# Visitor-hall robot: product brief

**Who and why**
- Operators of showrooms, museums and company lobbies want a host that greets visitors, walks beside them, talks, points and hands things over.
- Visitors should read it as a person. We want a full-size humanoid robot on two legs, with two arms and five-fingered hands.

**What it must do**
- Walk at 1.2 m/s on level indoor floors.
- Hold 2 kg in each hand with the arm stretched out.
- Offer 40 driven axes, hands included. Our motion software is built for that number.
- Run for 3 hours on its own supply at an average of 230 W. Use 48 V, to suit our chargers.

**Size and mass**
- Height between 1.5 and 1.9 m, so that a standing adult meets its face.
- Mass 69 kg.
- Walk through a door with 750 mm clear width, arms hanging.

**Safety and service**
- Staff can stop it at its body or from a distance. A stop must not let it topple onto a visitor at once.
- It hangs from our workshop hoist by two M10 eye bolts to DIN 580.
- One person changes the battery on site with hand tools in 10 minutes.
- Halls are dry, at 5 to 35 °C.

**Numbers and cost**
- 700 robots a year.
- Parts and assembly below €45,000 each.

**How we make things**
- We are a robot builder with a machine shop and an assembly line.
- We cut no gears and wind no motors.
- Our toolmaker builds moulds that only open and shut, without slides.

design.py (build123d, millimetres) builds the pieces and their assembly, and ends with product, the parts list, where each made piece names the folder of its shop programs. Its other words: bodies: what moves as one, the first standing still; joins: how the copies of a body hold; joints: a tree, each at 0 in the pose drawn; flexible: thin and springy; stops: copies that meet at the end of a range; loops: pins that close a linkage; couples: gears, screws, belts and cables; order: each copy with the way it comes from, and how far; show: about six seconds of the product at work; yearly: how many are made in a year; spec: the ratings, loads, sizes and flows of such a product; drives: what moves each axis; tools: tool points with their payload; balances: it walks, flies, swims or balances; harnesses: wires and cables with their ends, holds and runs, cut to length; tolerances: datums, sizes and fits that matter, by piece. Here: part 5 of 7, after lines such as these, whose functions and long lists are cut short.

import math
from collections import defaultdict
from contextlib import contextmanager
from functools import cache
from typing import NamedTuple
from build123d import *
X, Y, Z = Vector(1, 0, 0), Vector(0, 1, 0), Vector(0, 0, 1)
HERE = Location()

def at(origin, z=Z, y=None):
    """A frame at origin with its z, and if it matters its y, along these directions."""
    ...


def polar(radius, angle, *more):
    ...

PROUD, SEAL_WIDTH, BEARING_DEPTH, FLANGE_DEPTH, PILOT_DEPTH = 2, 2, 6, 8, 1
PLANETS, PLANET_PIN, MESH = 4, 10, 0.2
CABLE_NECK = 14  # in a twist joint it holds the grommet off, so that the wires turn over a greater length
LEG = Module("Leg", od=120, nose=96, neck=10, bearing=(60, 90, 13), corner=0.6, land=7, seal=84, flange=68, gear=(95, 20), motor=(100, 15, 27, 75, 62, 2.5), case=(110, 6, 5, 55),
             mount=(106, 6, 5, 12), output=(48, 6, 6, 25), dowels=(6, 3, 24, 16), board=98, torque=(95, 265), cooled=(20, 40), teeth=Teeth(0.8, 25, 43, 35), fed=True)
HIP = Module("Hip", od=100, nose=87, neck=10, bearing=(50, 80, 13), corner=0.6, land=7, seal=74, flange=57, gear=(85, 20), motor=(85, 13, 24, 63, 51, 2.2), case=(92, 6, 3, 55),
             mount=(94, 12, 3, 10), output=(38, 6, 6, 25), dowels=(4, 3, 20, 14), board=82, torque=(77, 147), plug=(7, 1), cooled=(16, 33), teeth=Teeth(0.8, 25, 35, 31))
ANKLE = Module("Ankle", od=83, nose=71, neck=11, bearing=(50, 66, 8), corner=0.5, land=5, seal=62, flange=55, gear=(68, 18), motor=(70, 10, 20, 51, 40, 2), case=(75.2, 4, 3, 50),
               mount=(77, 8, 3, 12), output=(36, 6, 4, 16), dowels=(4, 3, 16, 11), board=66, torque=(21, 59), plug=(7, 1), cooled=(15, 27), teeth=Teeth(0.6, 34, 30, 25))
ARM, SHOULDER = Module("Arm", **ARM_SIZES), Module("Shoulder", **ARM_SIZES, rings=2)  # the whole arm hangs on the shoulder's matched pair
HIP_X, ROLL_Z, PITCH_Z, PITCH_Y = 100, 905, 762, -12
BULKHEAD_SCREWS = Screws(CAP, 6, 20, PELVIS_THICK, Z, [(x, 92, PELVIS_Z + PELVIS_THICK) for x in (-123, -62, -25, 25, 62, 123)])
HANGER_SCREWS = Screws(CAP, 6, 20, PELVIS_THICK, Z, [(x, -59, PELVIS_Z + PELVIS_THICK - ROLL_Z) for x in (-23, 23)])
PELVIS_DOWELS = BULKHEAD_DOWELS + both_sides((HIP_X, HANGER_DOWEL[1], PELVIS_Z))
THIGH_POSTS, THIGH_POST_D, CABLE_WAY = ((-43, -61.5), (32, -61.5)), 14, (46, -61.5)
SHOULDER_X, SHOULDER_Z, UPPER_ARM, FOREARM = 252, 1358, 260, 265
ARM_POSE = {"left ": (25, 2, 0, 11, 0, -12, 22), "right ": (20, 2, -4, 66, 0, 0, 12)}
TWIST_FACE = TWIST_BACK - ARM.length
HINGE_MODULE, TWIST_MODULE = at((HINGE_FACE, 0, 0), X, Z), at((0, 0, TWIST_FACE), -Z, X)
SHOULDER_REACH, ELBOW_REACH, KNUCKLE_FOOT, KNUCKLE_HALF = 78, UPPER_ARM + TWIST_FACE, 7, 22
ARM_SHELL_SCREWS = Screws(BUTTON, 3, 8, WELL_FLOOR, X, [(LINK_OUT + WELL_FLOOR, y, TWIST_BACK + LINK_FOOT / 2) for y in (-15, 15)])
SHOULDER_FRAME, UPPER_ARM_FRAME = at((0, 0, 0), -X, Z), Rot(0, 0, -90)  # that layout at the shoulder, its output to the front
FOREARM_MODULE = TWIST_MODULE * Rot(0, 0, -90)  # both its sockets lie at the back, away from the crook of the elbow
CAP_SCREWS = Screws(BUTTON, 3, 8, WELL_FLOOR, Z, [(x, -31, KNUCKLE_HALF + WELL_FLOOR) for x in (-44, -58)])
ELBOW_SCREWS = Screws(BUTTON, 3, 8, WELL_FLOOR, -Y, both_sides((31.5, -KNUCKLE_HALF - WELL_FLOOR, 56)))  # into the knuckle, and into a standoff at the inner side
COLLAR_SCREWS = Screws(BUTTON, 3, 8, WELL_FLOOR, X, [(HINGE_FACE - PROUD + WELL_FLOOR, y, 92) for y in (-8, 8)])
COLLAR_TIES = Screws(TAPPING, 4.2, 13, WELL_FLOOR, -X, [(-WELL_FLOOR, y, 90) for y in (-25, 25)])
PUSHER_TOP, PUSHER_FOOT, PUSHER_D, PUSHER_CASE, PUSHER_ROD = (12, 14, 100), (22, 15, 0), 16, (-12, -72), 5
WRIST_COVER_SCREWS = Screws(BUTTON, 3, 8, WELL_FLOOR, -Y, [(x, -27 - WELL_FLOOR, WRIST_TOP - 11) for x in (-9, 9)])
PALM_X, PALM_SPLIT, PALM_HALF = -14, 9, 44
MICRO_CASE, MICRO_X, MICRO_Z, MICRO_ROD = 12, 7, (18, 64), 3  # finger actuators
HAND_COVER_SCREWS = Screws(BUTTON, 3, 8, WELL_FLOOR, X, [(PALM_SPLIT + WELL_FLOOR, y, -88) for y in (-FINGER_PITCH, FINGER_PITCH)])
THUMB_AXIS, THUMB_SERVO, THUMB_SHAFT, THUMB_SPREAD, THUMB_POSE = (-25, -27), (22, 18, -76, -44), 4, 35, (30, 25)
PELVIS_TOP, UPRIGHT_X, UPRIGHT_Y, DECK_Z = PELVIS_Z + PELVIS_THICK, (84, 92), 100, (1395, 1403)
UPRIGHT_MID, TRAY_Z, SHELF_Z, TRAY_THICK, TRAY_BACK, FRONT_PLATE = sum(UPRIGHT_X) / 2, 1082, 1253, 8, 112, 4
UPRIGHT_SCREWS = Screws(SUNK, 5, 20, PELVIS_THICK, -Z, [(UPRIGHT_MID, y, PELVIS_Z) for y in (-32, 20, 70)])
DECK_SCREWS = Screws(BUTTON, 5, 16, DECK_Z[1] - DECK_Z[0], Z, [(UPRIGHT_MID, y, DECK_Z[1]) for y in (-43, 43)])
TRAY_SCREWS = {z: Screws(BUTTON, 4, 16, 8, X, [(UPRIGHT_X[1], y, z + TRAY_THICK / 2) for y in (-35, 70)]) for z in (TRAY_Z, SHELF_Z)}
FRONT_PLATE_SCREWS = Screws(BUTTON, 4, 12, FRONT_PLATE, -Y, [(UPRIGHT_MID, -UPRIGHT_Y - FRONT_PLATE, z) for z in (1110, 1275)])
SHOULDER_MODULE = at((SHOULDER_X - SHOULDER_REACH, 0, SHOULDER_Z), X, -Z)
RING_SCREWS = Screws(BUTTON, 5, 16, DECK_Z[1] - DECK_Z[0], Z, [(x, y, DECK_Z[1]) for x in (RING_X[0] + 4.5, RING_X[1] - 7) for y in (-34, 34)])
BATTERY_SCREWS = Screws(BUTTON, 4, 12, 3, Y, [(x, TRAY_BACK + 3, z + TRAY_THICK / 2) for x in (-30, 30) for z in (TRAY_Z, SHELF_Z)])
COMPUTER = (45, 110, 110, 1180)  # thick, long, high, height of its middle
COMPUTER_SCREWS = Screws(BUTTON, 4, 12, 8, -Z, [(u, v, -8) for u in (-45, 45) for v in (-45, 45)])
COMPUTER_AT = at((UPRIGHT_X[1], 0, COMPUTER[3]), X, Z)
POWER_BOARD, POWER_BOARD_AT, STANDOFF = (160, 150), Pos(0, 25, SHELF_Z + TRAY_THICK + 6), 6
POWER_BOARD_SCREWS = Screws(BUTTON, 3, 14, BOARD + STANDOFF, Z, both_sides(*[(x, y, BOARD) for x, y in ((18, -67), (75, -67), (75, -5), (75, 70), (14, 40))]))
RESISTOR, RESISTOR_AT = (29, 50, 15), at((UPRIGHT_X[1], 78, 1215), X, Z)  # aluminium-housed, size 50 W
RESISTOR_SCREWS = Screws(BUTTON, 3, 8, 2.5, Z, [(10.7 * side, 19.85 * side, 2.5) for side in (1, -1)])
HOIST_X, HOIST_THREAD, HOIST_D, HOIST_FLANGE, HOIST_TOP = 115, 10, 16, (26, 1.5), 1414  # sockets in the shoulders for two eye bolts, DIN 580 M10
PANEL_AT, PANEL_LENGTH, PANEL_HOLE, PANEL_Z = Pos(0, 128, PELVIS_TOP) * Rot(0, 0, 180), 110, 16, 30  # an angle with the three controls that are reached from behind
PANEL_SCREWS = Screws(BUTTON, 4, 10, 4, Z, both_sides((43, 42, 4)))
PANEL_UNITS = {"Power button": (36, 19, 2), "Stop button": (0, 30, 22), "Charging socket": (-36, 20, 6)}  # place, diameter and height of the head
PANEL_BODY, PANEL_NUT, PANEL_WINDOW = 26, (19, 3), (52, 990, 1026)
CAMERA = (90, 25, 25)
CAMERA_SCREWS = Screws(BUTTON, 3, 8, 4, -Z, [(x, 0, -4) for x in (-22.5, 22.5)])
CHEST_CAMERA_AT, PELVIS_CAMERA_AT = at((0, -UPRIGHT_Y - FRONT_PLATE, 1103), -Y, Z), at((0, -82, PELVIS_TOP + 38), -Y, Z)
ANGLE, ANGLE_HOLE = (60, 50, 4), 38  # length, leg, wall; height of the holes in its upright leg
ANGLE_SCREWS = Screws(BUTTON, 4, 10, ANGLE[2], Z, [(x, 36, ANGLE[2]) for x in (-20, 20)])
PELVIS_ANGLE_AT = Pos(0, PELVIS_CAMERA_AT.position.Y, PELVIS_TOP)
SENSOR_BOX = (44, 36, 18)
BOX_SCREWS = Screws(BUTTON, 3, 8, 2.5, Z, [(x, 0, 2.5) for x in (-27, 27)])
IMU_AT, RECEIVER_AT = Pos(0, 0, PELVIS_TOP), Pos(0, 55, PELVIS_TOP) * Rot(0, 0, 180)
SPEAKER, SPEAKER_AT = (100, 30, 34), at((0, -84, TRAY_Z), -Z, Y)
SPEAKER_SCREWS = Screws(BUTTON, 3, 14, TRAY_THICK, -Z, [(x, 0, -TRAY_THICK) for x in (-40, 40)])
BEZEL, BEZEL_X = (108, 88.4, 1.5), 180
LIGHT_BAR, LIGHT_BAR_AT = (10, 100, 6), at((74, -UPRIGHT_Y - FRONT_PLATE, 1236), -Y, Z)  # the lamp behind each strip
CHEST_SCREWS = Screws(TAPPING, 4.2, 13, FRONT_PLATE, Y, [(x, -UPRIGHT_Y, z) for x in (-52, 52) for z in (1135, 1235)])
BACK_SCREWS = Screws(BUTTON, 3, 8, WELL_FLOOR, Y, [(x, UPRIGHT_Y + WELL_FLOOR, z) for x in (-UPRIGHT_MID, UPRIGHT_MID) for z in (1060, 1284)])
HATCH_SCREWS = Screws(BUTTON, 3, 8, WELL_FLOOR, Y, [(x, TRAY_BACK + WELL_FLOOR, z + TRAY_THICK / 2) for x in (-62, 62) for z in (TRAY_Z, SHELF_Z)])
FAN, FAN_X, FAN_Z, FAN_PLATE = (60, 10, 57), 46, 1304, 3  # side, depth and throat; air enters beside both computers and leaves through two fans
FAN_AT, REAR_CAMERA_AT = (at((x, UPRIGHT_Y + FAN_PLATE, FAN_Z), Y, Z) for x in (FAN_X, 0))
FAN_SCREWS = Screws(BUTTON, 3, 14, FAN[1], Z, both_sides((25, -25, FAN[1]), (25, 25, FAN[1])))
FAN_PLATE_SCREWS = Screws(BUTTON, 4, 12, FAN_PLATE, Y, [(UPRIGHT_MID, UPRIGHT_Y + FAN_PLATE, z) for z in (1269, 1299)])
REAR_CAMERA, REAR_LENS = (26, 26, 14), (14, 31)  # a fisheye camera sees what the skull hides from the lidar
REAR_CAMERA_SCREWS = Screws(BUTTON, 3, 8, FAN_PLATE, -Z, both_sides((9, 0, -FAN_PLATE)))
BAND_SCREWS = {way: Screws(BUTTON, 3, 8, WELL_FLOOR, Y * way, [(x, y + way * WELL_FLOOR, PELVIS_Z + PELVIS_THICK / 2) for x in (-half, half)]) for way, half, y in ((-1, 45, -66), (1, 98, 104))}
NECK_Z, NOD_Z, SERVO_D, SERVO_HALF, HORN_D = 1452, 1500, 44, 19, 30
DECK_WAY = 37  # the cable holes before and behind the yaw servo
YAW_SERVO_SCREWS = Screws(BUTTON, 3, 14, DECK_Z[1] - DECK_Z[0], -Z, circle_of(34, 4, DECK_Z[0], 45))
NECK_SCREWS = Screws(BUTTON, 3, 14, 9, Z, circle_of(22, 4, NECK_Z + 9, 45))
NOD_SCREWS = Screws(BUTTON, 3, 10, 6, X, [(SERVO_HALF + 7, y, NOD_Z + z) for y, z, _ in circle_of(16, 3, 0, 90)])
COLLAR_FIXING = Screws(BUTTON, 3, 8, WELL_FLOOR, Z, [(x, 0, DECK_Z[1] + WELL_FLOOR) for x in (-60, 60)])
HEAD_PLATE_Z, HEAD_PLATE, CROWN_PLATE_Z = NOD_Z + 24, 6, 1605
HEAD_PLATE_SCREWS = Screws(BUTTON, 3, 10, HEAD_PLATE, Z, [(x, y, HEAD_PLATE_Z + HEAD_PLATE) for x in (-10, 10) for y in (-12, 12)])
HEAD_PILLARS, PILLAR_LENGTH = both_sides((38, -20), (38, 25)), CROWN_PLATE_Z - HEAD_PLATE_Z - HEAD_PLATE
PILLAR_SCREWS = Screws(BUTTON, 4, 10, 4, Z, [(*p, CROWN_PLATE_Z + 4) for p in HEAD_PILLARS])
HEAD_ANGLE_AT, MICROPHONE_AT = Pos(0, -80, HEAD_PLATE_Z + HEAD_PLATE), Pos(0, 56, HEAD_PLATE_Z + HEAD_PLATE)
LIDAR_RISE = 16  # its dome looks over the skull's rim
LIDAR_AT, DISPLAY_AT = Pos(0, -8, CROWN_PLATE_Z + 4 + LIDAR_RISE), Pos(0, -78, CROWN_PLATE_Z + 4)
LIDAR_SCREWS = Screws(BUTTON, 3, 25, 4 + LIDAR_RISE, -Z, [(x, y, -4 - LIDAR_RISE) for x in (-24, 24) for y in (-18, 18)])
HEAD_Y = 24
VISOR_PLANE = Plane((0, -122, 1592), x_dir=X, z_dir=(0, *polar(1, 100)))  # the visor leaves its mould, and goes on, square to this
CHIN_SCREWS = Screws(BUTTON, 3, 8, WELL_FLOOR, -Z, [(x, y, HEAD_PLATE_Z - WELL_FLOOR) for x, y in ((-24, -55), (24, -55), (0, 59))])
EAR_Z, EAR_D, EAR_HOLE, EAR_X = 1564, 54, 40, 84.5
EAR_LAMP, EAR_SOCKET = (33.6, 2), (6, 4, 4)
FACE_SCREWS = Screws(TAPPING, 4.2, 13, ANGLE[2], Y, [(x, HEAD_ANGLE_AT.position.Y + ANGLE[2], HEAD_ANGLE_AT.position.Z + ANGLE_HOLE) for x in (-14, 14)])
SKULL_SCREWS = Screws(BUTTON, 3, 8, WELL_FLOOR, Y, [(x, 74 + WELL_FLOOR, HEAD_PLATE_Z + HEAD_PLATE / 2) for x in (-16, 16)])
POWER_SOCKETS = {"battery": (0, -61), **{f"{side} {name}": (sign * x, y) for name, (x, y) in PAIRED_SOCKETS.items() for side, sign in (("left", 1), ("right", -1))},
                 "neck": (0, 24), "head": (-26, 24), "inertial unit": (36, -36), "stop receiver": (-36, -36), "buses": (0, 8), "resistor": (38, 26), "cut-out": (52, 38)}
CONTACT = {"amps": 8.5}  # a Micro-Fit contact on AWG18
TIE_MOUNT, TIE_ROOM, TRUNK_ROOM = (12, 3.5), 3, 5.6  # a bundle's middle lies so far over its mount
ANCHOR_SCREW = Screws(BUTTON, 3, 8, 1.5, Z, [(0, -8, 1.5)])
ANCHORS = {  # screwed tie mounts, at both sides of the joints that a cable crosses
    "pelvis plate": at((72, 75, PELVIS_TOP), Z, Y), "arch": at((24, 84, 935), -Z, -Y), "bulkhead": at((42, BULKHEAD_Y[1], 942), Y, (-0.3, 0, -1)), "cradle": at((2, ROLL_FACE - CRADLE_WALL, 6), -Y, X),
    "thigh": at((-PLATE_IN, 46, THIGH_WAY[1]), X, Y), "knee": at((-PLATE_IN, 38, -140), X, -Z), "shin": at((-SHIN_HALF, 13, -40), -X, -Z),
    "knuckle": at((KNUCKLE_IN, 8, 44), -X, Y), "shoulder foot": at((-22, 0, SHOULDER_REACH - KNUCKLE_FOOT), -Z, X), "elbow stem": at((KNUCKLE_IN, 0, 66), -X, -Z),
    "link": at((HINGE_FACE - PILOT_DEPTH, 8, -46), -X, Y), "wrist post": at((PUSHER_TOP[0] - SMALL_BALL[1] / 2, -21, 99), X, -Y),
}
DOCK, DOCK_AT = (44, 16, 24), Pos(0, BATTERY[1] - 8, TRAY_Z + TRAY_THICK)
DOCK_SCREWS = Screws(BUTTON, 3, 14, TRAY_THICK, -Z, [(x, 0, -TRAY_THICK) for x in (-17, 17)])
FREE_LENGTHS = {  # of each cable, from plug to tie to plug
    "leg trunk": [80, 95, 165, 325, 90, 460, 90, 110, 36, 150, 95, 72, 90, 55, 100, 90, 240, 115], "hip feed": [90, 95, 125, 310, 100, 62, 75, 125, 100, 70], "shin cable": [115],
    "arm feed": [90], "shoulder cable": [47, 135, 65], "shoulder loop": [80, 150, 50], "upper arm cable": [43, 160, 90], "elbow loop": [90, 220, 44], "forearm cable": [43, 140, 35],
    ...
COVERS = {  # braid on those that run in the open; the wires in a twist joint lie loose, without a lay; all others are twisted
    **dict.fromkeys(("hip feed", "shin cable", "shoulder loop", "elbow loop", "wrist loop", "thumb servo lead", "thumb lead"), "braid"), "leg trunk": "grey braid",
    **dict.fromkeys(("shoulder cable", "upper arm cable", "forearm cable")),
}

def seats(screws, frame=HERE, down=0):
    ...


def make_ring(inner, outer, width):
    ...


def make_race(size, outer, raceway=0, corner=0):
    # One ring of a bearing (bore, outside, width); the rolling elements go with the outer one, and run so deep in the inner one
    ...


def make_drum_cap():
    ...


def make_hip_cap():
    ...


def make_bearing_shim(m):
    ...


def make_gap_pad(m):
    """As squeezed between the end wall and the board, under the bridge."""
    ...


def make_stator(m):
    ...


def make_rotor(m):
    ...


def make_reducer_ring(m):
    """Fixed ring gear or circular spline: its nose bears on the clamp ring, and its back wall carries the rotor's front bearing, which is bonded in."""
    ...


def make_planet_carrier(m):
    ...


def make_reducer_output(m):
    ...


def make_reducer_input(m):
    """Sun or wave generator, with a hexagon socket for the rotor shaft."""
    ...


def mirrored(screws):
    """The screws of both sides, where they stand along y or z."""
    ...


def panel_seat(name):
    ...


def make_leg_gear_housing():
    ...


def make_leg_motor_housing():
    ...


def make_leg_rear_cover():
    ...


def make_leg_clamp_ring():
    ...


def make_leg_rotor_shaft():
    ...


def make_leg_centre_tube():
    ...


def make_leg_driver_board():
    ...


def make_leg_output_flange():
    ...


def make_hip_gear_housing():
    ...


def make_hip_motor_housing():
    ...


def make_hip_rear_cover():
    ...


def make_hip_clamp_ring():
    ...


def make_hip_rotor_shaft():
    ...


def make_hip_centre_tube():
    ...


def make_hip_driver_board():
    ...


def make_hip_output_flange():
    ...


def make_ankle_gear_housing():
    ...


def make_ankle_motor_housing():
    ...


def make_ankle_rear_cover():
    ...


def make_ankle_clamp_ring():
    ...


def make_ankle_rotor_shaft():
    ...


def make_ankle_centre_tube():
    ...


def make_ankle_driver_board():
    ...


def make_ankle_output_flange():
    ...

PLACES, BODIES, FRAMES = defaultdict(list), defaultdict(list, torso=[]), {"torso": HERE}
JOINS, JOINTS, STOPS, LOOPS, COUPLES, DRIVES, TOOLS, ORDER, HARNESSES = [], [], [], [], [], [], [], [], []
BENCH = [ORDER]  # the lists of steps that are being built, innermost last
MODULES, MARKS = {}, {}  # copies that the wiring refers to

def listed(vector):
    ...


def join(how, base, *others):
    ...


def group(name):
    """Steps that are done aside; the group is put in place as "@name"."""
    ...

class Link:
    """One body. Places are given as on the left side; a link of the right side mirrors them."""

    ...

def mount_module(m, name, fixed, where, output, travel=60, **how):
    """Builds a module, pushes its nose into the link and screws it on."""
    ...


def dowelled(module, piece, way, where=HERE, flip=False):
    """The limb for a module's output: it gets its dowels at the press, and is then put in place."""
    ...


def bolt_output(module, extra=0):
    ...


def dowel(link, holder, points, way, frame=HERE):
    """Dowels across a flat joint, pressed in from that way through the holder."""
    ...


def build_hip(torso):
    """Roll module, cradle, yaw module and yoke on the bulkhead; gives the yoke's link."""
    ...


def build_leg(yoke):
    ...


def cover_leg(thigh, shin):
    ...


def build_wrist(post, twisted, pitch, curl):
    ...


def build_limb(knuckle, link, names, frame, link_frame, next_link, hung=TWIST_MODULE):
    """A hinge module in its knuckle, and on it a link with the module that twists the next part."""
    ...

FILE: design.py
def build_arm(torso, shoulder, pitched):
    _, roll, twist, bend, turn, pitch, curl = ARM_POSE[torso.prefix]
    upper = shoulder.joint("shoulder roll", "upper arm", (0, 0, 0), -Y, (-30, 95), roll)  # inward, the controller keeps the arm off the chest
    elbow = upper.joint("upper arm twist", "elbow", (0, 0, TWIST_FACE), -Z, (-170, 170), twist, frame=Pos(0, 0, -UPPER_ARM) * Rot(0, 0, -twist))
    forearm = elbow.joint("elbow", "forearm", (0, 0, 0), -X, (0, 118), bend)
    wrist = forearm.joint("forearm twist", "wrist", (0, 0, TWIST_FACE), -Z, (-170, 170), turn, frame=Pos(0, 0, -FOREARM) * Rot(0, 0, -turn))
    MARKS[shoulder.name] = dowelled(pitched, "Shoulder knuckle", X, SHOULDER_FRAME, flip=True)
    bolt_output(pitched)
    twisted = build_limb(shoulder, upper, ("shoulder roll", "upper arm twist"), SHOULDER_FRAME, UPPER_ARM_FRAME, elbow)
    MARKS[elbow.name] = dowelled(twisted, "Elbow knuckle", -Z, flip=True)
    bolt_output(twisted)
    twisted = build_limb(elbow, forearm, ("elbow", "forearm twist"), HERE, HERE, wrist, FOREARM_MODULE)
    return shoulder, upper, elbow, forearm, wrist, build_wrist(wrist, twisted, pitch, curl)


def cover_arm(shoulder, upper, elbow, forearm, wrist, hand):
    shoulder.fasten("Shoulder cap", Z, CAP_SCREWS, flip=True)
    elbow.fasten("Outer elbow collar", X, COLLAR_SCREWS, 50, flip=True)
    elbow.put("Inner elbow collar", -X, 50, flip=True)
    elbow.screw(COLLAR_TIES, deep=55)
    outer, inner = (ELBOW_SCREWS._replace(seats=[seat]) for seat in ELBOW_SCREWS.seats)
    elbow.ease_in("Front elbow cover", (0, -13, 3), (0, -10, 11), (0, -9, 18), (0, -30, 20))
    elbow.screw(outer)
    elbow.put("Elbow standoff", Y, 60, at(seats(inner, down=inner.grip)[0].position, Y))
    elbow.screw(inner)
    elbow.fasten("Back elbow cover", Y, ELBOW_SCREWS, 45, Rot(0, 0, 180))
    for k, turn in enumerate((Rot(0, 0, 0), Rot(0, 0, 180))):
        for link, piece, where in ((upper, "Upper arm shell ", UPPER_ARM_FRAME * turn), (forearm, "Forearm shell ", turn)):
            link.step([link.add(piece + "AB"[(k == 0) == (upper.side > 0)], where, flip=True)], X, 55, where)
            link.screw(ARM_SHELL_SCREWS, where)
    for way, turn in ((-Y, HERE), (Y, Rot(0, 0, 180))):
        join("glue", wrist.fasten("Wrist cover", way, WRIST_COVER_SCREWS, where=turn), wrist.put("Wrist cuff", way, where=turn))
    hand.fasten("Hand cover", X, HAND_COVER_SCREWS, flip=True)


def fasten_unit(link, piece, where, screws, travel=60):
    copy = MARKS[link.prefix + piece] = link.add(piece, where)
    link.step([copy], Z, travel, where)
    link.screw(screws, where)
    return copy


def build_frame(torso, sides):
    """The pelvis plate with both uprights, built aside."""
    with group("torso frame") as built:
        torso.put("Pelvis plate")
        for side in sides:
            side.put("Upright", Z, where=Pos(0 if side.side > 0 else 2 * UPRIGHT_MID, 0, 0))
            side.screw(UPRIGHT_SCREWS)
    return built


def equip_frame(torso, sides):
    fasten_unit(torso, "Camera angle", PELVIS_ANGLE_AT, ANGLE_SCREWS)
    fasten_unit(torso, "Depth camera", PELVIS_CAMERA_AT, CAMERA_SCREWS)
    fasten_unit(torso, "Inertial unit", IMU_AT, BOX_SCREWS)
    fasten_unit(torso, "Stop receiver", RECEIVER_AT, BOX_SCREWS)
    with group("service panel") as aside:
        torso.put("Service panel", where=PANEL_AT)
        for name in PANEL_UNITS:
            torso.put(name, Y, 40, PANEL_AT * panel_seat(name))
            torso.put("Panel nut", -Y, 30, PANEL_AT * panel_seat(name) * Pos(0, 0, -ANGLE[2] - PANEL_NUT[1]))
    torso.step([aside], Z)
    torso.screw(PANEL_SCREWS, PANEL_AT)
    fasten_unit(torso, "Braking resistor", RESISTOR_AT, RESISTOR_SCREWS)
    for side, piece in zip(sides, ("Motion computer", "Perception computer")):
        fasten_unit(side, piece, COMPUTER_AT, COMPUTER_SCREWS)
    for piece, z in (("Battery tray", TRAY_Z), ("Board shelf", SHELF_Z)):
        torso.put(piece, Y, 240)
        for side in sides:
            side.screw(TRAY_SCREWS[z])
    fasten_unit(torso, "Battery dock", DOCK_AT, DOCK_SCREWS)
    torso.step([torso.add("Speaker", SPEAKER_AT)], -Y)
    torso.screw(SPEAKER_SCREWS, SPEAKER_AT)
    torso.step([torso.add("Board standoff", seat) for seat in seats(POWER_BOARD_SCREWS, POWER_BOARD_AT, POWER_BOARD_SCREWS.grip)], Z)
    fasten_unit(torso, "Power board", POWER_BOARD_AT, POWER_BOARD_SCREWS, 160)
    join("glue", torso.fasten("Front plate", -Y, mirrored(FRONT_PLATE_SCREWS)), *[side.put("Light bar", -Y, 20, LIGHT_BAR_AT) for side in sides])
    fasten_unit(torso, "Depth camera", CHEST_CAMERA_AT, CAMERA_SCREWS)


def build_fans(torso, sides):
    with group("fan plate") as built:
        torso.put("Fan plate")
        for side in sides:
            fasten_unit(side, "Exhaust fan", FAN_AT, FAN_SCREWS)
        fasten_unit(torso, "Rear camera", REAR_CAMERA_AT, REAR_CAMERA_SCREWS)
    torso.step([built], Y)
    torso.screw(mirrored(FAN_PLATE_SCREWS))


def build_deck(torso, sides):
    """The deck with both shoulder pitch modules and the neck's yaw servo; gives the links that they turn."""
    neck, shoulders = torso.joint("neck yaw", "neck", (0, 0, NECK_Z), Z, (-45, 45), frame=HERE), []
    with group("deck") as built:
        deck = torso.put("Deck")
        join("press", deck, *[side.put("Hoist socket", -Z, 30, Pos(HOIST_X, 0, DECK_Z[0])) for side in sides])
        torso.step(servo := [torso.add("Neck yaw servo"), neck.add("Neck yaw horn")], Z)
        torso.screw(YAW_SERVO_SCREWS)
        neck.drive(servo, 2, 5, 120)
        for side in sides:
            centre, pose = Pos(SHOULDER_X, 0, SHOULDER_Z), ARM_POSE[side.prefix][0]
            shoulder = side.joint("shoulder pitch", "shoulder", SHOULDER_MODULE.position, -X, (-170, 170), pose, frame=centre * Rot(-pose, 0, 0))
            with group(side.prefix + "shoulder ring") as aside:
                holder = side.put("Shoulder ring", flip=True)
                module = mount_module(SHOULDER, "shoulder pitch", side, SHOULDER_MODULE, shoulder, upright=True, clocked=SHOULDER_FRAME * TWIST_MODULE)
            side.step([aside], -Z)
            side.screw(RING_SCREWS)
            join("glue", holder, side.put("Shoulder bezel", X, where=at((BEZEL_X, 0, SHOULDER_Z), X)))
            shoulder.drive(module["motor"], *ARM.torque, 180, brake=True)
            shoulders.append((side, shoulder, module))
    torso.step([built], Z, 100)
    torso.screw(mirrored(DECK_SCREWS))
    return neck, shoulders


def build_head(torso, neck):
    head = neck.joint("neck pitch", "head", (0, 0, NOD_Z), X, (-23, 23), frame=HERE)
    torso.fasten("Neck collar", Z, COLLAR_FIXING)
    with group("neck fork") as built:
        join("glue", neck.put("Neck fork"), neck.put("Neck cup", -Z, 70))
    neck.step([built], Z)
    neck.screw(NECK_SCREWS)
    neck.step(servo := [head.add("Neck pitch servo"), neck.add("Neck pitch shaft")], Z)
    for turn in (0, 180):
        neck.screw(NOD_SCREWS, Rot(0, 0, turn))
    head.drive(servo, 2, 5, 120)
    with group("head plate") as built:
        head.put("Head plate")
        head.fasten("Chin pan", -Z, CHIN_SCREWS)
    head.step([built], Z)
    head.screw(HEAD_PLATE_SCREWS)
    fasten_unit(head, "Camera angle", HEAD_ANGLE_AT, ANGLE_SCREWS)
    fasten_unit(head, "Microphone array", MICROPHONE_AT, BOX_SCREWS)
    head.step([head.add("Head pillar", Pos(*p, HEAD_PLATE_Z + HEAD_PLATE)) for p in HEAD_PILLARS], Z)
    with group("crown") as crown:
        head.put("Crown plate")
        head.step([head.add("Lidar spacer", LIDAR_AT * Pos(x, y, -LIDAR_RISE)) for x, y, _ in LIDAR_SCREWS.seats], Z)
        fasten_unit(head, "Lidar", LIDAR_AT, LIDAR_SCREWS)
        fasten_unit(head, "Face display", DISPLAY_AT, CAMERA_SCREWS)
    head.step([crown], Z)
    head.screw(PILLAR_SCREWS)
    return head


def cover_head(head):
    face = head.fasten("Face shell", -Y, FACE_SCREWS, 160)
    head.fasten("Skull shell", Y, SKULL_SCREWS, 100)
    join("glue", face, head.put("Visor", VISOR_PLANE.z_dir, 100, Location(VISOR_PLANE)))
    for way, hand in ((X, "Left"), (-X, "Right")):
        join("glue", face, head.put(hand + " side guard", way, 50))
        where = at(way * EAR_X + Vector(0, HEAD_Y, EAR_Z), way, Z)
        join("glue", face, ear := head.put("Ear ring", way, 20, where))
        join("glue", ear, lamp := head.put("Ear lamp", way, 20, where * Pos(0, 0, 1 - EAR_LAMP[1])))
        join("glue", lamp, head.put("Ear light", way, 20, where * Pos(0, 0, 1)))


def cover_torso(torso):
    with group("chest") as built:
        chest = torso.put("Chest")
        join("glue", chest, *[torso.put(piece, -Y, 30) for piece in ("Camera window", "Speaker grille", "Left light strip", "Right light strip")])
    torso.step([built], -Y, 160)
    torso.screw(CHEST_SCREWS)
    torso.fasten("Back shell", Y, BACK_SCREWS, 160)
    join("glue", torso.fasten("Front pelvis band", -Y, BAND_SCREWS[-1], 140), torso.put("Pod window", -Y))
    torso.fasten("Back pelvis band", Y, BAND_SCREWS[1], 140)
    torso.fasten("Battery", Y, BATTERY_SCREWS, 200)
    torso.fasten("Hatch", Y, HATCH_SCREWS)


# ---------------------------------------------------------------- wiring


def bus(supply, size, amps, pairs=1, data="AWG26 PTFE"):
    """A supply on so many pairs of wires, and a CAN pair."""
    return [(supply, size + " red", amps)] * pairs + [("GND", size + " black", amps)] * pairs + [("CAN_H", data + " yellow", 0.05), ("CAN_L", data + " green", 0.05)]


def socket(link, name, k, first=1):
    """Socket k of a pair on a joint module; on the right side the two change places."""
    return {"board": MODULES[link.prefix + name]["board"], "ref": f"J{first + (k if link.side > 0 else 1 - k)}", "keyed": "in and out are alike"}


def threaded(end):
    """An end whose housing goes on after its wires have passed a hollow joint."""
    return end | {"fitted_in_place": True}


def power_socket(name):
    return {"board": MARKS["Power board"], "ref": f"J{list(POWER_SOCKETS).index(name) + 1}", "keyed": "like sockets have like pins"}


def port(link, copy, by, point, out, row, frame=HERE):
    """A socket or lead of a bought unit."""
    return {"on": copy, "by": by, "at": link.point(point, frame), "out": link.way(out, frame), "row": link.way(row, frame)}


def led(link, *points, frame=HERE):
    return [link.point(point, frame) for point in points]


def steps_with(copy, steps):
    """The list of steps that puts a copy, and its place there."""
    for k, step in enumerate(steps):
        if found := (steps, k) if copy in step.get("put", ()) else steps_with(copy, step.get("steps", ())):
            return found


def tie(link, host, point, up, along, room=TIE_ROOM):
    """A cable tie on a mount, which is stuck on as soon as its host is in place."""
    mount, (steps, k) = link.add("Tie mount", at(point, up, along)), steps_with(host, ORDER)
    steps.insert(k + 1, {"put": [mount], "from": link.way(up), "travel": 15})
    join("glue", host, mount)
    return strap(link, mount, Vector(point) + up * (TIE_MOUNT[1] + room), along)


def anchor(link, host, name, frame=HERE, room=TIE_ROOM):
    """The same on a screwed mount, which is fitted right after that copy."""
    where, (steps, k) = frame * ANCHORS[name], steps_with(host, ORDER)
    BENCH.append([])
    link.step([mount := link.add("Screwed tie mount", where)], Z, 10, where)
    link.screw(ANCHOR_SCREW, where)
    steps[k + 1 : k + 1] = BENCH.pop()
    return strap(link, mount, (0, 0, TIE_MOUNT[1] + room), Y, where)


def strap(link, copy, point, along, frame=HERE):
    """A cable tie round the bundle and that copy."""
    return {"tie": copy, "at": link.point(point, frame), "along": link.way(along, frame)}


def grommet(link, name):
    """It grips the cable where that enters a hollow module."""
    module = MODULES[link.prefix + name]
    return {"by": module["grommet"], "at": module["link"].point((0, 0, -ARM.length - CABLE_NECK), module["where"]), "along": module["link"].way(Z, module["where"])}


def harness(name, ends, runs, **conductors):
    """Each run leads from an end or a hold to another, over more holds and the points that the fitter follows."""
    kind = name.removeprefix("left ").removeprefix("right ")
    lengths, holds, laid = iter(FREE_LENGTHS[kind]), [], []
    for run in runs:
        via = []
        for k, stop in enumerate(run, 1):
            if isinstance(stop, dict):
                holds += [stop] * (stop not in holds)
                stop = f"t{holds.index(stop) + 1}"
            via += stop if isinstance(stop, list) else [stop] if k == len(run) else [stop, next(lengths)]
        laid.append({"via": via, "cover": cover} if (cover := COVERS.get(kind, "twisted")) else via)
    HARNESSES.append({"name": name.capitalize(), "after": ORDER[-1]["put"][-1], "ends": ends, "holds": {f"t{k}": hold for k, hold in enumerate(holds, 1)}, "runs": laid, **conductors})


def pin_for_pin(wires, start="a", end="b"):
    return [[net, f"{start}.{pin}", f"{end}.{pin}", size, amps] for pin, (net, size, amps) in enumerate(wires, 1)]


def cable(name, start, end, wires, *way):
    """One harness from plug to plug; wires is a list, or a ready-made cable."""
    conductors = {"cables": [wires | {"from": "a", "to": "b"}]} if isinstance(wires, dict) else {"wires": pin_for_pin(wires)}
    harness(name, {"a": start, "b": end}, [["a", *way, "b"]], **conductors)


def fed_from(wires, rail, k=""):
    """The same wires, under the names that their nets have where they start: behind the fuse of that rail, and on CAN bus k."""
    first = lambda net: rail if net[0] == "+" else net.replace("CAN", f"CAN{k}")
    return [(net if first(net) == net else f"{first(net)}>{net}", *rest) for net, *rest in wires]


def rail_of(name):
    """The net behind the fuse of one of the power board's 48 V outlets."""
    return "+48V_" + name.upper().replace(" ", "_")


def screened(start, first, end, last, k=""):
    """A leg's CAN pair and its screen, on three pins from first and from last; k: its bus on the power board."""
    cores = fed_from([("CAN_H", "yellow", 0.05), ("CAN_L", "green", 0.05), ("GND", "screen", 0)], "", k)
    return {"kind": "2x0.08 screened twisted pair robot cable, 120 ohm", "d": 2.4, "from": start, "to": end, "cores": [[net, str(first + n), str(last + n), *rest] for n, (net, *rest) in enumerate(cores)]}


def wire_hip(torso):
    """Roll and yaw each have a fuse and two pairs of their own."""
    cradle, side, k = Link(torso.prefix + "hip cradle", torso.side, torso.prefix), torso.prefix, 1 if torso.side > 0 else 2
    ends, wires = {"bus out": socket(torso, "hip roll", 1)}, []
    for name, number in (("hip roll", 0), ("hip yaw", 1)):
        ends |= {name + " fuse": power_socket(side + name) | CONTACT, name: socket(torso, name, number) | CONTACT}
        wires += pin_for_pin(fed_from(bus("+48V", "AWG18 PTFE flex", 5.5, pairs=2)[:4], rail_of(side + name)), name + " fuse", name)
    top, arch = tie(torso, f"Upright-{k}", (UPRIGHT_X[0], -62, 1215), -X, -Z, 3.6), anchor(torso, "Pelvis bulkhead-1", "arch")
    first, plate = tie(torso, f"Upright-{k}", (UPRIGHT_X[0], -46, 1316), -X, -Y, 3.6), tie(torso, "Pelvis plate-1", (56, 60, PELVIS_TOP), Z, Y, 3.6)
    fork = {"at": torso.point((50, 125, 958)), "along": torso.way(Vector(-1, 1, -2).normalized())}
    harness(side + "hip feed", ends, [
        ["hip roll fuse", led(torso, (62, 0, 1314)), first], ["hip yaw fuse", led(torso, (46, -4, 1314)), first], [first, led(torso, (74, -74, 1298), (76, -66, 1255)), top],
        [top, led(torso, (50, -55, 1086), (53, -25, 1025)), plate, led(torso, (59, 92, 990), (60, 116, 979)), fork],
        [fork, led(torso, (42, 148, 940)), "hip roll"], [fork, led(torso, (30, 118, 935)), arch], ["bus out", led(torso, (40, 152, 878), (24, 125, 905)), arch],
        [arch, led(torso, (34, 62, 926)), led(cradle, (-30, 64, 8)), anchor(cradle, f"Hip cradle-{k}", "cradle"), led(cradle, (34, 66, 8), (44, 66, 22), (34, 58, 30)), "hip yaw"],
    ], wires=wires, cables=[screened("hip roll fuse", 5, "hip roll", 5, k), screened("bus out", 5, "hip yaw", 5)])

def wire_leg(torso):
    """Hip pitch, knee and the ankles each have a fuse and wires of their own. One free loop behind the hip takes the moves of its three axes."""
    thigh, shin = (Link(torso.prefix + name, torso.side, torso.prefix) for name in ("thigh", "shin"))
    side, k = torso.prefix, 1 if torso.side > 0 else 2
    plate, post = MARKS[side + "thigh plate"], f"Thigh post-{2 * k}"
    held = lambda link, host, name: anchor(link, host, name, room=TRUNK_ROOM)
    ends = {"ankles fuse": power_socket(side + "ankles") | CONTACT, "ankles": socket(torso, "upper ankle", 0) | CONTACT,
            "bus in": socket(torso, "hip pitch", 0, 2), "bus out": socket(torso, "hip pitch", 1, 2), "knee bus in": socket(torso, "knee", 1, 2), "knee bus out": socket(torso, "knee", 0, 2)}
    feed = bus("+48V", "AWG18 PTFE flex", 6, pairs=2)[:4]
    wires = pin_for_pin(fed_from(feed, rail_of(side + "ankles")), "ankles fuse", "ankles")
    for name in ("hip pitch", "knee"):
        ends |= {name + " fuse": power_socket(side + name) | {"out": listed(-Y)}, name: {"board": MODULES[side + name]["board"], "ref": "J1"}}
        wires += [[net, f"{name} fuse.{pin}", f"{name}.{3 - pin}", size, amps] for pin, (net, size, amps) in enumerate(fed_from(pair("+48V", "AWG12 PTFE flex", 18), rail_of(side + name)), 1)]
    top, foot = tie(torso, f"Upright-{k}", (UPRIGHT_X[0], -80, 1215), -X, -Z, TRUNK_ROOM), held(thigh, plate, "thigh")
    under, behind = (strap(thigh, post, Vector(x, *THIGH_POSTS[1]) + Vector(0, *polar(10.6, angle)), X) for x, angle in ((-13, 270), (4, 345)))
    low, drum = anchor(thigh, plate, "knee"), {"at": thigh.point((68, 52, -60)), "along": thigh.way(Vector(4, 3, -1).normalized())}
    harness(side + "leg trunk", ends, [
        ["hip pitch fuse", led(torso, (63, -72, 1262)), top], ["knee fuse", led(torso, (44, -74, 1264)), top], ["ankles fuse", led(torso, (56, -24, 1306), (56, -66, 1295), (70, -84, 1255)), top],
        [top, led(torso, (62, -60, 1086), (70, -25, 1025)), held(torso, "Pelvis plate-1", "pelvis plate"), led(torso, (70, 108, 984), (58, 113, 964)), held(torso, "Pelvis bulkhead-1", "bulkhead"),
         led(torso, (34, 112, 860), (52, 142, 750), (62, 125, 675)), foot],
        [foot, led(thigh, (-33, 20, -92), (-31, 2, -96)), "hip pitch"], [foot, led(thigh, (-35, 14, -92), (-31, -12, -88)), "bus in"],
        [foot, led(thigh, (-29, 32, -77)), under, led(thigh, (3, 40, -72), (18, 48, -64), (56, 49, -65), (70, 61, -70), (88, 75, -78)), "knee"],
        ["bus out", led(thigh, (-28, 16, -76), (-16, 34, -79)), behind], [behind, led(thigh, (16, 45, -59), (56, 45, -58)), drum],
        [drum, led(thigh, (86, 72, -70), (94, 72, -92)), "knee bus in"], [drum, led(thigh, (88, 59, -69)), "knee bus out"], [behind, led(thigh, (-18, 44, -74), (-32, 42, -105)), low],
        [foot, led(thigh, (-35, 18, -96), (-37, 30, -122)), low, led(thigh, (-32, 0, -178), (-29, -24, -214), (-29, 4, -254), (-30, 30, -293)),
         anchor(shin, MARKS[shin.name], "shin"), led(shin, (-28, 24, -58), (0, 34, -58), (30, 34, -62)), "ankles"],
    ], wires=wires, cables=[screened("ankles fuse", 5, "bus in", 1, k), screened("bus out", 1, "knee bus in", 1), screened("knee bus out", 1, "ankles", 5)])
    harness(side + "shin cable", {end: socket(torso, name + " ankle", 1) for end, name in (("a", "upper"), ("b", "lower"))}, [["a", led(shin, (36, 32, -142), (0, 39, -137), (-33, 42, -150)), "b"]],
            wires=pin_for_pin(bus("+48V", "AWG18 PTFE flex", 3, pairs=2)[:4]), cables=[screened("a", 5, "b", 5)])


def wire_arm(torso):
    names = ("shoulder", "upper arm", "elbow", "forearm", "wrist", "hand")
    shoulder, upper, elbow, forearm, wrist, hand = (Link(torso.prefix + name, torso.side, torso.prefix) for name in names)
    side, k = torso.prefix, 3 if torso.side > 0 else 4
    feeding = lambda modules, gauge=18: bus("+48V", f"AWG{gauge} PTFE flex", round((3.1 * modules + 1.4) / 2, 2), pairs=2, data="AWG28 silicone")  # so many modules with their brakes, and the wrist
    plug = lambda name, number: socket(torso, name, number) | CONTACT
    held = lambda link, name, frame=HERE: anchor(link, MARKS[link.name], name, frame)
    into_the_bore = lambda link, name, y, frame=HERE: (led(link, (-12 * y, 12 * y, -45), (-3 * y, 3 * y, -43), frame=frame), grommet(torso, name), led(link, (0, 0, TWIST_FACE), frame=frame))
    cable(side + "arm feed", power_socket(side + "arm") | CONTACT, plug("shoulder pitch", 1), fed_from(feeding(5), rail_of(side + "arm"), k), led(torso, (54, 30, 1320), (60, 16, 1340)))
    cable(side + "shoulder cable", threaded(plug("shoulder pitch", 0)), plug("shoulder roll", 1), feeding(4), led(torso, (66, -12, 1346), (64, -3, 1355)), grommet(torso, "shoulder pitch"),
          led(shoulder, (0, 0, SHOULDER_REACH), (-6, 0, 66), frame=SHOULDER_FRAME), held(shoulder, "shoulder foot", SHOULDER_FRAME), led(shoulder, (-29, -7, 61), (-29, -28, 42), frame=SHOULDER_FRAME))
    cable(side + "shoulder loop", plug("shoulder roll", 0), plug("upper arm twist", 0), feeding(3), led(shoulder, (-22, 31, 34), (8, 28, 42), frame=SHOULDER_FRAME),
          held(shoulder, "knuckle", SHOULDER_FRAME), led(upper, (-58, -12, -30), (-56, -10, -56), (-28, -22, -54)), held(upper, "link", UPPER_ARM_FRAME), led(upper, (26, 25, -44), (15, 19, -46), frame=UPPER_ARM_FRAME))
    cable(side + "upper arm cable", threaded(plug("upper arm twist", 1)), plug("elbow", 0), feeding(2), *into_the_bore(upper, "upper arm twist", -1, UPPER_ARM_FRAME),
          held(elbow, "elbow stem"), led(elbow, (4, 10, 52), (-24, 29, 42)))
    cable(side + "elbow loop", plug("elbow", 1), plug("forearm twist", 1), feeding(1), led(elbow, (-22, -32, 35), (8, -18, 42)), held(elbow, "knuckle"),
          led(forearm, (22, 62, 34), (26, 84, -8), (30, 54, -46)), held(forearm, "link"), led(forearm, (26, -2, -45), (16, 4, -44)))
    board = lambda name, number: {"board": MARKS[side + name + " board"], "ref": f"J{number}", "keyed": "like sockets have like pins"}
    cable(side + "forearm cable", threaded(socket(torso, "forearm twist", 0)), board("wrist", 1), feeding(0, 20), *into_the_bore(forearm, "forearm twist", 1),
          led(wrist, (3, 0, 106), (12, -7, 100)), anchor(wrist, MARKS[side + "wrist screw"], "wrist post"), led(wrist, (8, -32, 91)))
    fine = bus("+12V", "AWG28 silicone", 0.6, data="AWG28 silicone")
    for name, x in (("outer", 1), ("inner", -1)):
        (case, copy), number = MARKS[side + name + " wrist actuator"], 3 if x == torso.side else 2
        cable(f"{side}{name} wrist lead", board("wrist", number), port(case, copy, "lead", (0, -PUSHER_D / 2, -24), -Y, X), fed_from(fine, f"+12V_{number}"),
              led(wrist, (21 * x, -24, 76), (24 * x, -12, 76), (16 * x, -2, 76)))
    cable(side + "wrist loop", board("wrist", 4), board("hand", 1), fed_from(bus("+12V", "AWG24 PTFE flex", 1.8, pairs=2), "+12V_4"), led(wrist, (11, -28, 46), (23, -16, 50), (15, -5, 50)),
          strap(wrist, MARKS[wrist.name], (7.8, -3, 37), -Z), led(wrist, (15, 0, 24)), led(hand, (29, -2, 10), (24, 0, -10)), tie(hand, MARKS[hand.name], (PALM_SPLIT, 1, -26), X, -Z))
    base, servo, actuator = MARKS[side + "thumb"]
    cable(side + "thumb servo lead", board("hand", 2 if torso.side > 0 else 4), port(hand, servo, "lead", (THUMB_AXIS[0], THUMB_AXIS[1] + THUMB_SERVO[1] / 2, -52), Y, Z), fed_from(fine, "+12V_SWING"),
          led(hand, (9, -9, -36), (-8, -7, -37), (-22, -8, -44)))
    cable(side + "thumb lead", board("hand", 3 if torso.side > 0 else 5), port(base, actuator, "lead", (MICRO_X - MICRO_CASE / 2, 0, MICRO_Z[1] - 4), -X, Y), fed_from(fine, "+12V_THUMB"),
          led(hand, (9, -19, -36), (-10, -14, -36), (-20, -12, -28), (-23, -19, -20)))


def pair(plus, size, amps, minus="GND"):
    return [(plus, size + " red", amps), (minus, size + " black", amps)]


def wire_controls(torso, sides):
    """The service panel, the braking resistor and the chest's lamps."""
    behind = lambda name: port(torso, name + "-1", "lead", (0, 0, -PANEL_BODY), -Z, X, PANEL_AT * panel_seat(name))
    loops = [(f"STOP{k}_{end}", "AWG24 silicone " + colour, 0.05) for k, colour in ((1, "yellow"), (2, "orange")) for end in "AB"]
    cable("stop button cable", behind("Stop button"), port(torso, "Stop receiver-1", "JST PH 4", (-11, 0, SENSOR_BOX[2]), Z, X, RECEIVER_AT), loops, led(torso, (6, 72, 1016)))
    for side, name, wires in zip(sides, ("Charging socket", "Power button"), (pair("CHARGE", "AWG18 PTFE", 7), pair("BUTTON", "AWG24 silicone", 0.05))):
        cable(name.lower() + " cable", behind(name), port(side, "Battery dock-1", "lead", (DOCK[0] / 2, 0, 14), X, Z, DOCK_AT), wires, led(side, (38, 72, 1004)),
              tie(side, "Pelvis plate-1", (40, 22, PELVIS_TOP), Z, -Y), led(side, (36, -25, 1010), (32, -52, 1080)))
    cable("resistor cable", power_socket("resistor"), port(torso, "Braking resistor-1", "lead", (0, RESISTOR[1] / 2, 11), Y, X, RESISTOR_AT), pair("RESISTOR", "AWG18 PTFE", 3, "DUMP")[::-1],
          led(torso, (52, 52, 1306), (90, 52, 1298), (103, 70, 1272)))
    cable("cut-out cable", power_socket("cut-out"), port(torso, "Braking resistor-1", "lead", (0, RESISTOR[1] / 2, 5), Y, X, RESISTOR_AT),
          [(net, "AWG24 PTFE white", 0.05) for net in ("RUN2", "COOL")], led(torso, (62, 62, 1296), (90, 60, 1288), (97, 74, 1268)))
    for side in sides:
        cable(side.prefix + "chest lamp cable", power_socket(side.prefix + "lamp"), port(side, f"Light bar-{sides.index(side) + 1}", "lead", (0, LIGHT_BAR[1] / 2, 3), Y, X, LIGHT_BAR_AT),
              pair("+12V_LAMPS", "AWG28 silicone", 0.1), led(side, (44, 4, 1312), (62, -70, 1316)))


def wire_torso(torso, sides):
    neck, head = Link("neck"), Link("head")
    motion, perception, top, bottom = "Motion computer-1", "Perception computer-1", COMPUTER[3] + COMPUTER[2] / 2, COMPUTER[3] - COMPUTER[2] / 2
    cable("battery cable", power_socket("battery"), port(torso, "Battery dock-1", "lead", (0, 0, DOCK[2]), Z, X, DOCK_AT), pair("VBAT", "AWG8 silicone", 45)[::-1], led(torso, (0, -88, 1255), (0, -68, 1180)))
    for side, computer, rail in zip(sides, (motion, perception), ("+12V_1", "+12V_2")):
        cable(side.prefix + "computer supply", power_socket(side.prefix + "computer"), port(side, computer, "Micro-Fit 1x2", (106, 42, top), Z, Y), [(rail, "AWG18 PTFE red", 4.2), ("GND", "AWG18 PTFE black", 4.2)],
              led(side, (72, 47, 1300), (98, 42, 1294)))
    signals = [(f"CAN{k}_{wire}", colour) for k in range(1, 6) for wire, colour in (("H", "yellow"), ("L", "green"))] + [("WARN", "blue"), ("ON1", "white"), ("ON2", "grey"), ("GND", "black")]
    cable("bus trunk", power_socket("buses"), port(torso, motion, "JST GH 14", (106, 5, top), Z, Y), [(net, "AWG28 silicone " + colour, 0.05) for net, colour in signals], led(torso, (12, 28, 1298), (58, 20, 1302), (98, 8, 1290)))
    cable("computer link", port(torso, motion, "RJ45", (106, -32, top), Z, Y), port(torso, perception, "RJ45", (-106, -32, top), Z, Y), {"kind": "Cat6 slim patch cable", "d": 3.6},
          led(torso, (98, -28, 1288), (60, -2, 1306), (0, 6, 1312), (-60, -2, 1306), (-98, -28, 1288)))
    on_bus_5 = lambda *supply, data="AWG28 silicone": [(net.replace("CAN", "CAN5"), *rest) for net, *rest in bus(*supply, data=data)]
    stop = [(net, "AWG24 silicone " + colour, 0.2) for net, colour in (("+12V_STOP", "red"), ("GND", "black"), ("RUN1", "orange"), ("RUN2", "yellow"), ("WARN", "blue"))]
    for side, name, by, wires, y in zip(sides, ("inertial unit", "stop receiver"), ("JST PH 4", "JST XA 5"), (on_bus_5("+12V_IMU", "AWG24 silicone", 0.1), stop), (0, RECEIVER_AT.position.Y)):
        cable(name + " cable", power_socket(name), port(side, name.capitalize() + "-1", by, (10, y, PELVIS_TOP + SENSOR_BOX[2]), Z, X), wires, led(side, (30, -22, 1302), (22, -62, 1296), (32, -90, 1255)),
              *[tie(side, "Front plate-1", (45, -UPRIGHT_Y, z), Y, -Z) for z in (1205, 1112)], led(side, (40, -64, 1096), (38, -52, 1066), (14, y - 8, 1030)))
    usb = {"kind": "USB cable", "d": 3, "amps": 0.5}
    cable("chest camera cable", port(torso, "Depth camera-2", "USB-C", (-28, -CAMERA[1] / 2, 6), -Y, X, CHEST_CAMERA_AT), port(torso, perception, "USB-C", (-104, -38, bottom), -Z, Y), usb,
          led(torso, (-40, -106, 1054), (-75, -88, 1048), (-97, -70, 1056), (-103, -48, 1080)))
    cable("pelvis camera cable", port(torso, "Depth camera-1", "USB-C", (-37, 0, 0), -Z, Y, PELVIS_CAMERA_AT), port(torso, perception, "USB-C", (-104, 10, bottom), -Z, Y), usb,
          led(torso, (-38, -25, 1020), (-55, 8, 1048), (-92, 10, 1058)))
    cable("speaker cable", port(torso, perception, "JST PH 2", (-104, -12, bottom), -Z, Y), port(torso, "Speaker-1", "lead", (-48, -69, 1056), Y, Z), [("SPK+", "AWG24 silicone red", 1), ("SPK-", "AWG24 silicone black", 1)],
          led(torso, (-100, -6, 1064), (-70, -6, 1054), (-48, -45, 1058)))
    up_the_neck = lambda x: led(torso, (x, 0, DECK_Z[0] - 8)) + led(neck, (x, 0, NECK_Z + 6), (2 * x, 14, NECK_Z + 21), (3 * x, 32, NOD_Z - 8))
    servos = lambda data: on_bus_5("+12V_NECK", "AWG22 silicone", 3.4, data=data)
    cable("neck feed", power_socket("neck"), port(torso, "Neck yaw servo-1", "lead", (0, SERVO_D / 2, DECK_Z[1] + 9), Y, X), servos("AWG22 silicone"),
          led(torso, (0, 44, 1340), (0, DECK_WAY, DECK_Z[0])))
    cable("neck cable", port(torso, "Neck yaw servo-1", "lead", (0, -SERVO_D / 2, DECK_Z[1] + 9), -Y, X), port(head, "Neck pitch servo-1", "Nano-Fit 1x4", (9, 19, NOD_Z + 12), Y, X),
          servos("AWG26 PTFE"), led(torso, (0, -DECK_WAY, DECK_Z[0]), (2, -20, 1372)), up_the_neck(3))
    hub = lambda by, x, y=-8: port(head, "Microphone array-1", by, (x, y, SENSOR_BOX[2]), Z, X, MICROPHONE_AT)
    cable("hub supply", power_socket("head"), hub("JST PH 2", 4), pair("+12V_HEAD", "AWG24 silicone", 1), led(torso, (-20, 36, 1320), (-4, 10, 1360)), up_the_neck(0), led(head, (0, 29, HEAD_PLATE_Z + 3), (3, 36, 1562)))
    for k, side in enumerate((Link("head", 1, "left "), Link("head", -1, "right ")), 1):
        cable(side.prefix + "ear lamp cable", port(side, "Microphone array-1", "JST SH 2", (SENSOR_BOX[0] / 2, 0, 12), X, Y, MICROPHONE_AT),
              port(side, f"Ear lamp-{k}", "JST SH 2", (EAR_X + 1 - EAR_LAMP[1] - EAR_SOCKET[2], HEAD_Y, EAR_Z), -X, Y), pair("+12V", "AWG28 silicone", 0.05), led(side, (44, 60, 1560), (50, 44, 1585)))
    link = [(net, "AWG28 silicone " + colour, 0.05) for net, colour in (("TX+", "white"), ("TX-", "orange"), ("RX+", "grey"), ("RX-", "blue"))]
    cable("head data cable", port(torso, perception, "JST GH 4", (-106, 5, top), Z, Y), hub("JST GH 4", -12), link, led(torso, (-96, 8, 1290), (-40, 14, 1296), (-12, 14, 1345)), up_the_neck(-3),
          led(head, (-9, 28, HEAD_PLATE_Z + 3), (-11, 36, 1562)))
    powered = [("+12V", "AWG28 silicone red", 0.6), ("GND", "AWG28 silicone black", 0.6)] + link
    cable("lidar cable", hub("JST GH 6", 10, 8), port(head, "Lidar-1", "JST GH 6", (10, 32.5, 12), Y, X, LIDAR_AT), powered, led(head, (10, 60, 1595), (10, 45, 1619)))
    cable("display cable", hub("JST GH 6", -10, 8), port(head, "Face display-1", "JST GH 6", (-24, 7, 12), Y, X, DISPLAY_AT), powered, led(head, (-25, 58, 1580), (-54, 25, 1595), (-54, -35, 1612), (-34, -54, 1621)))


def wire_fans(torso, sides):
    for k, side in enumerate(sides, 1):
        cable(side.prefix + "fan lead", power_socket(side.prefix + "fan"), port(side, f"Exhaust fan-{k}", "lead", (FAN_X + 18, FAN_AT.position.Y + 5, FAN_Z + FAN[0] / 2), Z, X),
              pair("+12V_FANS", "AWG26 PTFE", 0.2), led(side, (66, 76, 1325), (64, 98, 1346)))
    cable("rear camera cable", port(torso, "Rear camera-1", "lead", (0, REAR_CAMERA[1] / 2, 7), Y, X, REAR_CAMERA_AT),
          port(torso, "Perception computer-1", "USB-C", (-121, 24, COMPUTER[3] + COMPUTER[2] / 2), Z, Y), {"kind": "USB cable", "d": 3, "amps": 0.2},
          led(torso, (-6, 100, 1345), (-45, 80, 1338)), tie(sides[1], "Upright-2", (UPRIGHT_X[0], 56, 1318), -X, Vector(0, -1, -1).normalized()), led(torso, (-88, 32, 1296), (-112, 26, 1296)))


def build_robot():
    torso, sides = Link("torso"), (Link("torso", 1, "left "), Link("torso", -1, "right "))
    torso.put("Pelvis bulkhead")
    yokes = [build_hip(side) for side in sides]
    torso.step([build_frame(torso, sides)], Z)
    dowel(torso, "Pelvis plate-1", PELVIS_DOWELS, Z)
    torso.screw(BULKHEAD_SCREWS)
    for side in sides:
        side.screw(HANGER_SCREWS, Pos(HIP_X, 0, ROLL_Z))
    equip_frame(torso, sides)
    legs = [build_leg(yoke) for yoke in yokes]
    neck, shoulders = build_deck(torso, sides)
    head = build_head(torso, neck)
    arms = [build_arm(*shoulder) for shoulder in shoulders]
    for side in sides:
        wire_hip(side)
        wire_leg(side)
        wire_arm(side)
    wire_torso(torso, sides)
    wire_controls(torso, sides)
    build_fans(torso, sides)
    wire_fans(torso, sides)
    for leg, arm in zip(legs, arms):
        cover_leg(*leg)
        cover_arm(*arm)
    cover_head(head)
    cover_torso(torso)


def posture(side, **angles):
    return {f"{side} {name.replace('_', ' ')}": angle for name, angle in angles.items()}


def grip(side, curl):
    return posture(side, index_finger=curl, middle_finger=curl, ring_finger=curl, little_finger=curl, thumb=curl / 3, thumb_swing=-curl / 2)


def stride(side, lift):
    """A leg that is lifted (1) or stands (0); the foot stays level."""
    return posture(side, hip_pitch=42 * lift, knee=72 * lift, ankle_pitch=28 * lift, hip_roll=4 * lift, ankle_roll=4 * lift, hip_yaw=8 * lift)


SHOW = [
    {"move": posture("neck", yaw=25, pitch=-6) | posture("left", shoulder_pitch=45, shoulder_roll=25, elbow=85, upper_arm_twist=15, forearm_twist=70, wrist_pitch=25), "seconds": 1.2},
    {"move": posture("left", upper_arm_twist=-25, wrist_pitch=-15), "seconds": 0.6},
    {"move": stride("right", 1) | posture("neck", yaw=0, pitch=0) | posture("left", shoulder_pitch=0, shoulder_roll=5, elbow=25, upper_arm_twist=0, forearm_twist=0, wrist_pitch=0)
     | posture("right", shoulder_pitch=-35), "seconds": 1},
    {"move": stride("right", 0), "seconds": 0.5},
    {"move": stride("left", 1) | posture("left", shoulder_pitch=-40) | posture("right", shoulder_pitch=0), "seconds": 0.8},
    {"move": stride("left", 0) | posture("left", shoulder_pitch=-15) | posture("neck", yaw=-20, pitch=15) | grip("right", 45)
     | posture("right", shoulder_pitch=35, shoulder_roll=6, elbow=-30, upper_arm_twist=15, forearm_twist=-60, wrist_pitch=10, wrist_bend=-12), "seconds": 1.2},
]


def copies(piece, shape):
    return [place * shape for place in PLACES[piece]]


def made(folder, material, finish, **more):
    return {"folder": folder, "material": material, "finish": finish, **more}


def bought(name, material, finish, grams, threads=None):
    return {"bought": name, "material": material, "finish": finish, "grams": grams} | ({"threads": threads} if threads else {})


def gear_set(m):
    t = m.teeth
    return (f"planetary gearbox set {m.gear_d} mm, two rings (Wolfrom), module {t.module}: hollow sun {t.sun}, {PLANETS} stepped planets {t.large}/{t.small}, "
            f"fixed ring {t.fixed}, output ring {t.output}, {t.ratio:.1f} to 1, {math.ceil(m.torque[1] / 10) * 10} N m peak")


build_robot()

if __name__ == "__main__":
    assembly = Compound(children=[
        *copies("Leg gear housing", make_leg_gear_housing()),  # Leg gear housing
        *copies("Leg motor housing", make_leg_motor_housing()),  # Leg motor housing
        *copies("Leg rear cover", make_leg_rear_cover()),  # Leg rear cover
        *copies("Leg clamp ring", make_leg_clamp_ring()),  # Leg clamp ring
        *copies("Leg bearing shim", make_bearing_shim(LEG)),  # Leg bearing shim
        *copies("Drum cap", make_drum_cap()),  # Drum cap
        *copies("Hip cap", make_hip_cap()),  # Hip cap
        *copies("Leg rotor shaft", make_leg_rotor_shaft()),  # Leg rotor shaft
        *copies("Leg centre tube", make_leg_centre_tube()),  # Leg centre tube
        *copies("Leg driver board", make_leg_driver_board()),  # Leg driver board
        *copies("Leg gap pad", make_gap_pad(LEG)),  # Leg gap pad
        *copies("Leg stator", make_stator(LEG)),  # Leg stator
        *copies("Leg rotor", make_rotor(LEG)),  # Leg rotor
        *copies("Leg ring gear", make_reducer_ring(LEG)),  # Leg ring gear
        *copies("Leg planet carrier", make_planet_carrier(LEG)),  # Leg planet carrier
        *copies("Leg output ring", make_reducer_output(LEG)),  # Leg output ring
        *copies("Leg sun gear", make_reducer_input(LEG)),  # Leg sun gear
        *copies("Leg output flange", make_leg_output_flange()),  # Leg output flange
        *copies("Leg output bearing outer ring", make_race(LEG.bearing, True, corner=LEG.corner)),  # Leg output bearing outer ring
        *copies("Leg output bearing inner ring", make_race(LEG.bearing, False)),  # Leg output bearing inner ring
        *copies("Leg output seal", make_ring(LEG.flange, LEG.seal, SEAL_WIDTH)),  # Leg output seal
        *copies("Hip gear housing", make_hip_gear_housing()),  # Hip gear housing
        *copies("Hip motor housing", make_hip_motor_housing()),  # Hip motor housing
        *copies("Hip rear cover", make_hip_rear_cover()),  # Hip rear cover
        *copies("Hip clamp ring", make_hip_clamp_ring()),  # Hip clamp ring
        *copies("Hip bearing shim", make_bearing_shim(HIP)),  # Hip bearing shim
        *copies("Hip rotor shaft", make_hip_rotor_shaft()),  # Hip rotor shaft
        *copies("Hip centre tube", make_hip_centre_tube()),  # Hip centre tube
        *copies("Hip driver board", make_hip_driver_board()),  # Hip driver board
        *copies("Hip gap pad", make_gap_pad(HIP)),  # Hip gap pad
        *copies("Hip stator", make_stator(HIP)),  # Hip stator
        *copies("Hip rotor", make_rotor(HIP)),  # Hip rotor
        *copies("Hip ring gear", make_reducer_ring(HIP)),  # Hip ring gear
        *copies("Hip planet carrier", make_planet_carrier(HIP)),  # Hip planet carrier
        *copies("Hip output ring", make_reducer_output(HIP)),  # Hip output ring
        *copies("Hip sun gear", make_reducer_input(HIP)),  # Hip sun gear
        *copies("Hip output flange", make_hip_output_flange()),  # Hip output flange
        *copies("Hip output bearing outer ring", make_race(HIP.bearing, True, corner=HIP.corner)),  # Hip output bearing outer ring
        *copies("Hip output bearing inner ring", make_race(HIP.bearing, False)),  # Hip output bearing inner ring
        *copies("Hip output seal", make_ring(HIP.flange, HIP.seal, SEAL_WIDTH)),  # Hip output seal
        *copies("Ankle gear housing", make_ankle_gear_housing()),  # Ankle gear housing
        *copies("Ankle motor housing", make_ankle_motor_housing()),  # Ankle motor housing
        *copies("Ankle rear cover", make_ankle_rear_cover()),  # Ankle rear cover
        *copies("Ankle clamp ring", make_ankle_clamp_ring()),  # Ankle clamp ring
        *copies("Ankle bearing shim", make_bearing_shim(ANKLE)),  # Ankle bearing shim
        *copies("Ankle rotor shaft", make_ankle_rotor_shaft()),  # Ankle rotor shaft
        *copies("Ankle centre tube", make_ankle_centre_tube()),  # Ankle centre tube
        *copies("Ankle driver board", make_ankle_driver_board()),  # Ankle driver board
        *copies("Ankle gap pad", make_gap_pad(ANKLE)),  # Ankle gap pad
        *copies("Ankle stator", make_stator(ANKLE)),  # Ankle stator
        *copies("Ankle rotor", make_rotor(ANKLE)),  # Ankle rotor
        *copies("Ankle ring gear", make_reducer_ring(ANKLE)),  # Ankle ring gear
        *copies("Ankle planet carrier", make_planet_carrier(ANKLE)),  # Ankle planet carrier
        *copies("Ankle output ring", make_reducer_output(ANKLE)),  # Ankle output ring
        *copies("Ankle sun gear", make_reducer_input(ANKLE)),  # Ankle sun gear
        *copies("Ankle output flange", make_ankle_output_flange()),  # Ankle output flange
        *copies("Ankle output bearing outer ring", make_race(ANKLE.bearing, True, corner=ANKLE.corner)),  # Ankle output bearing outer ring
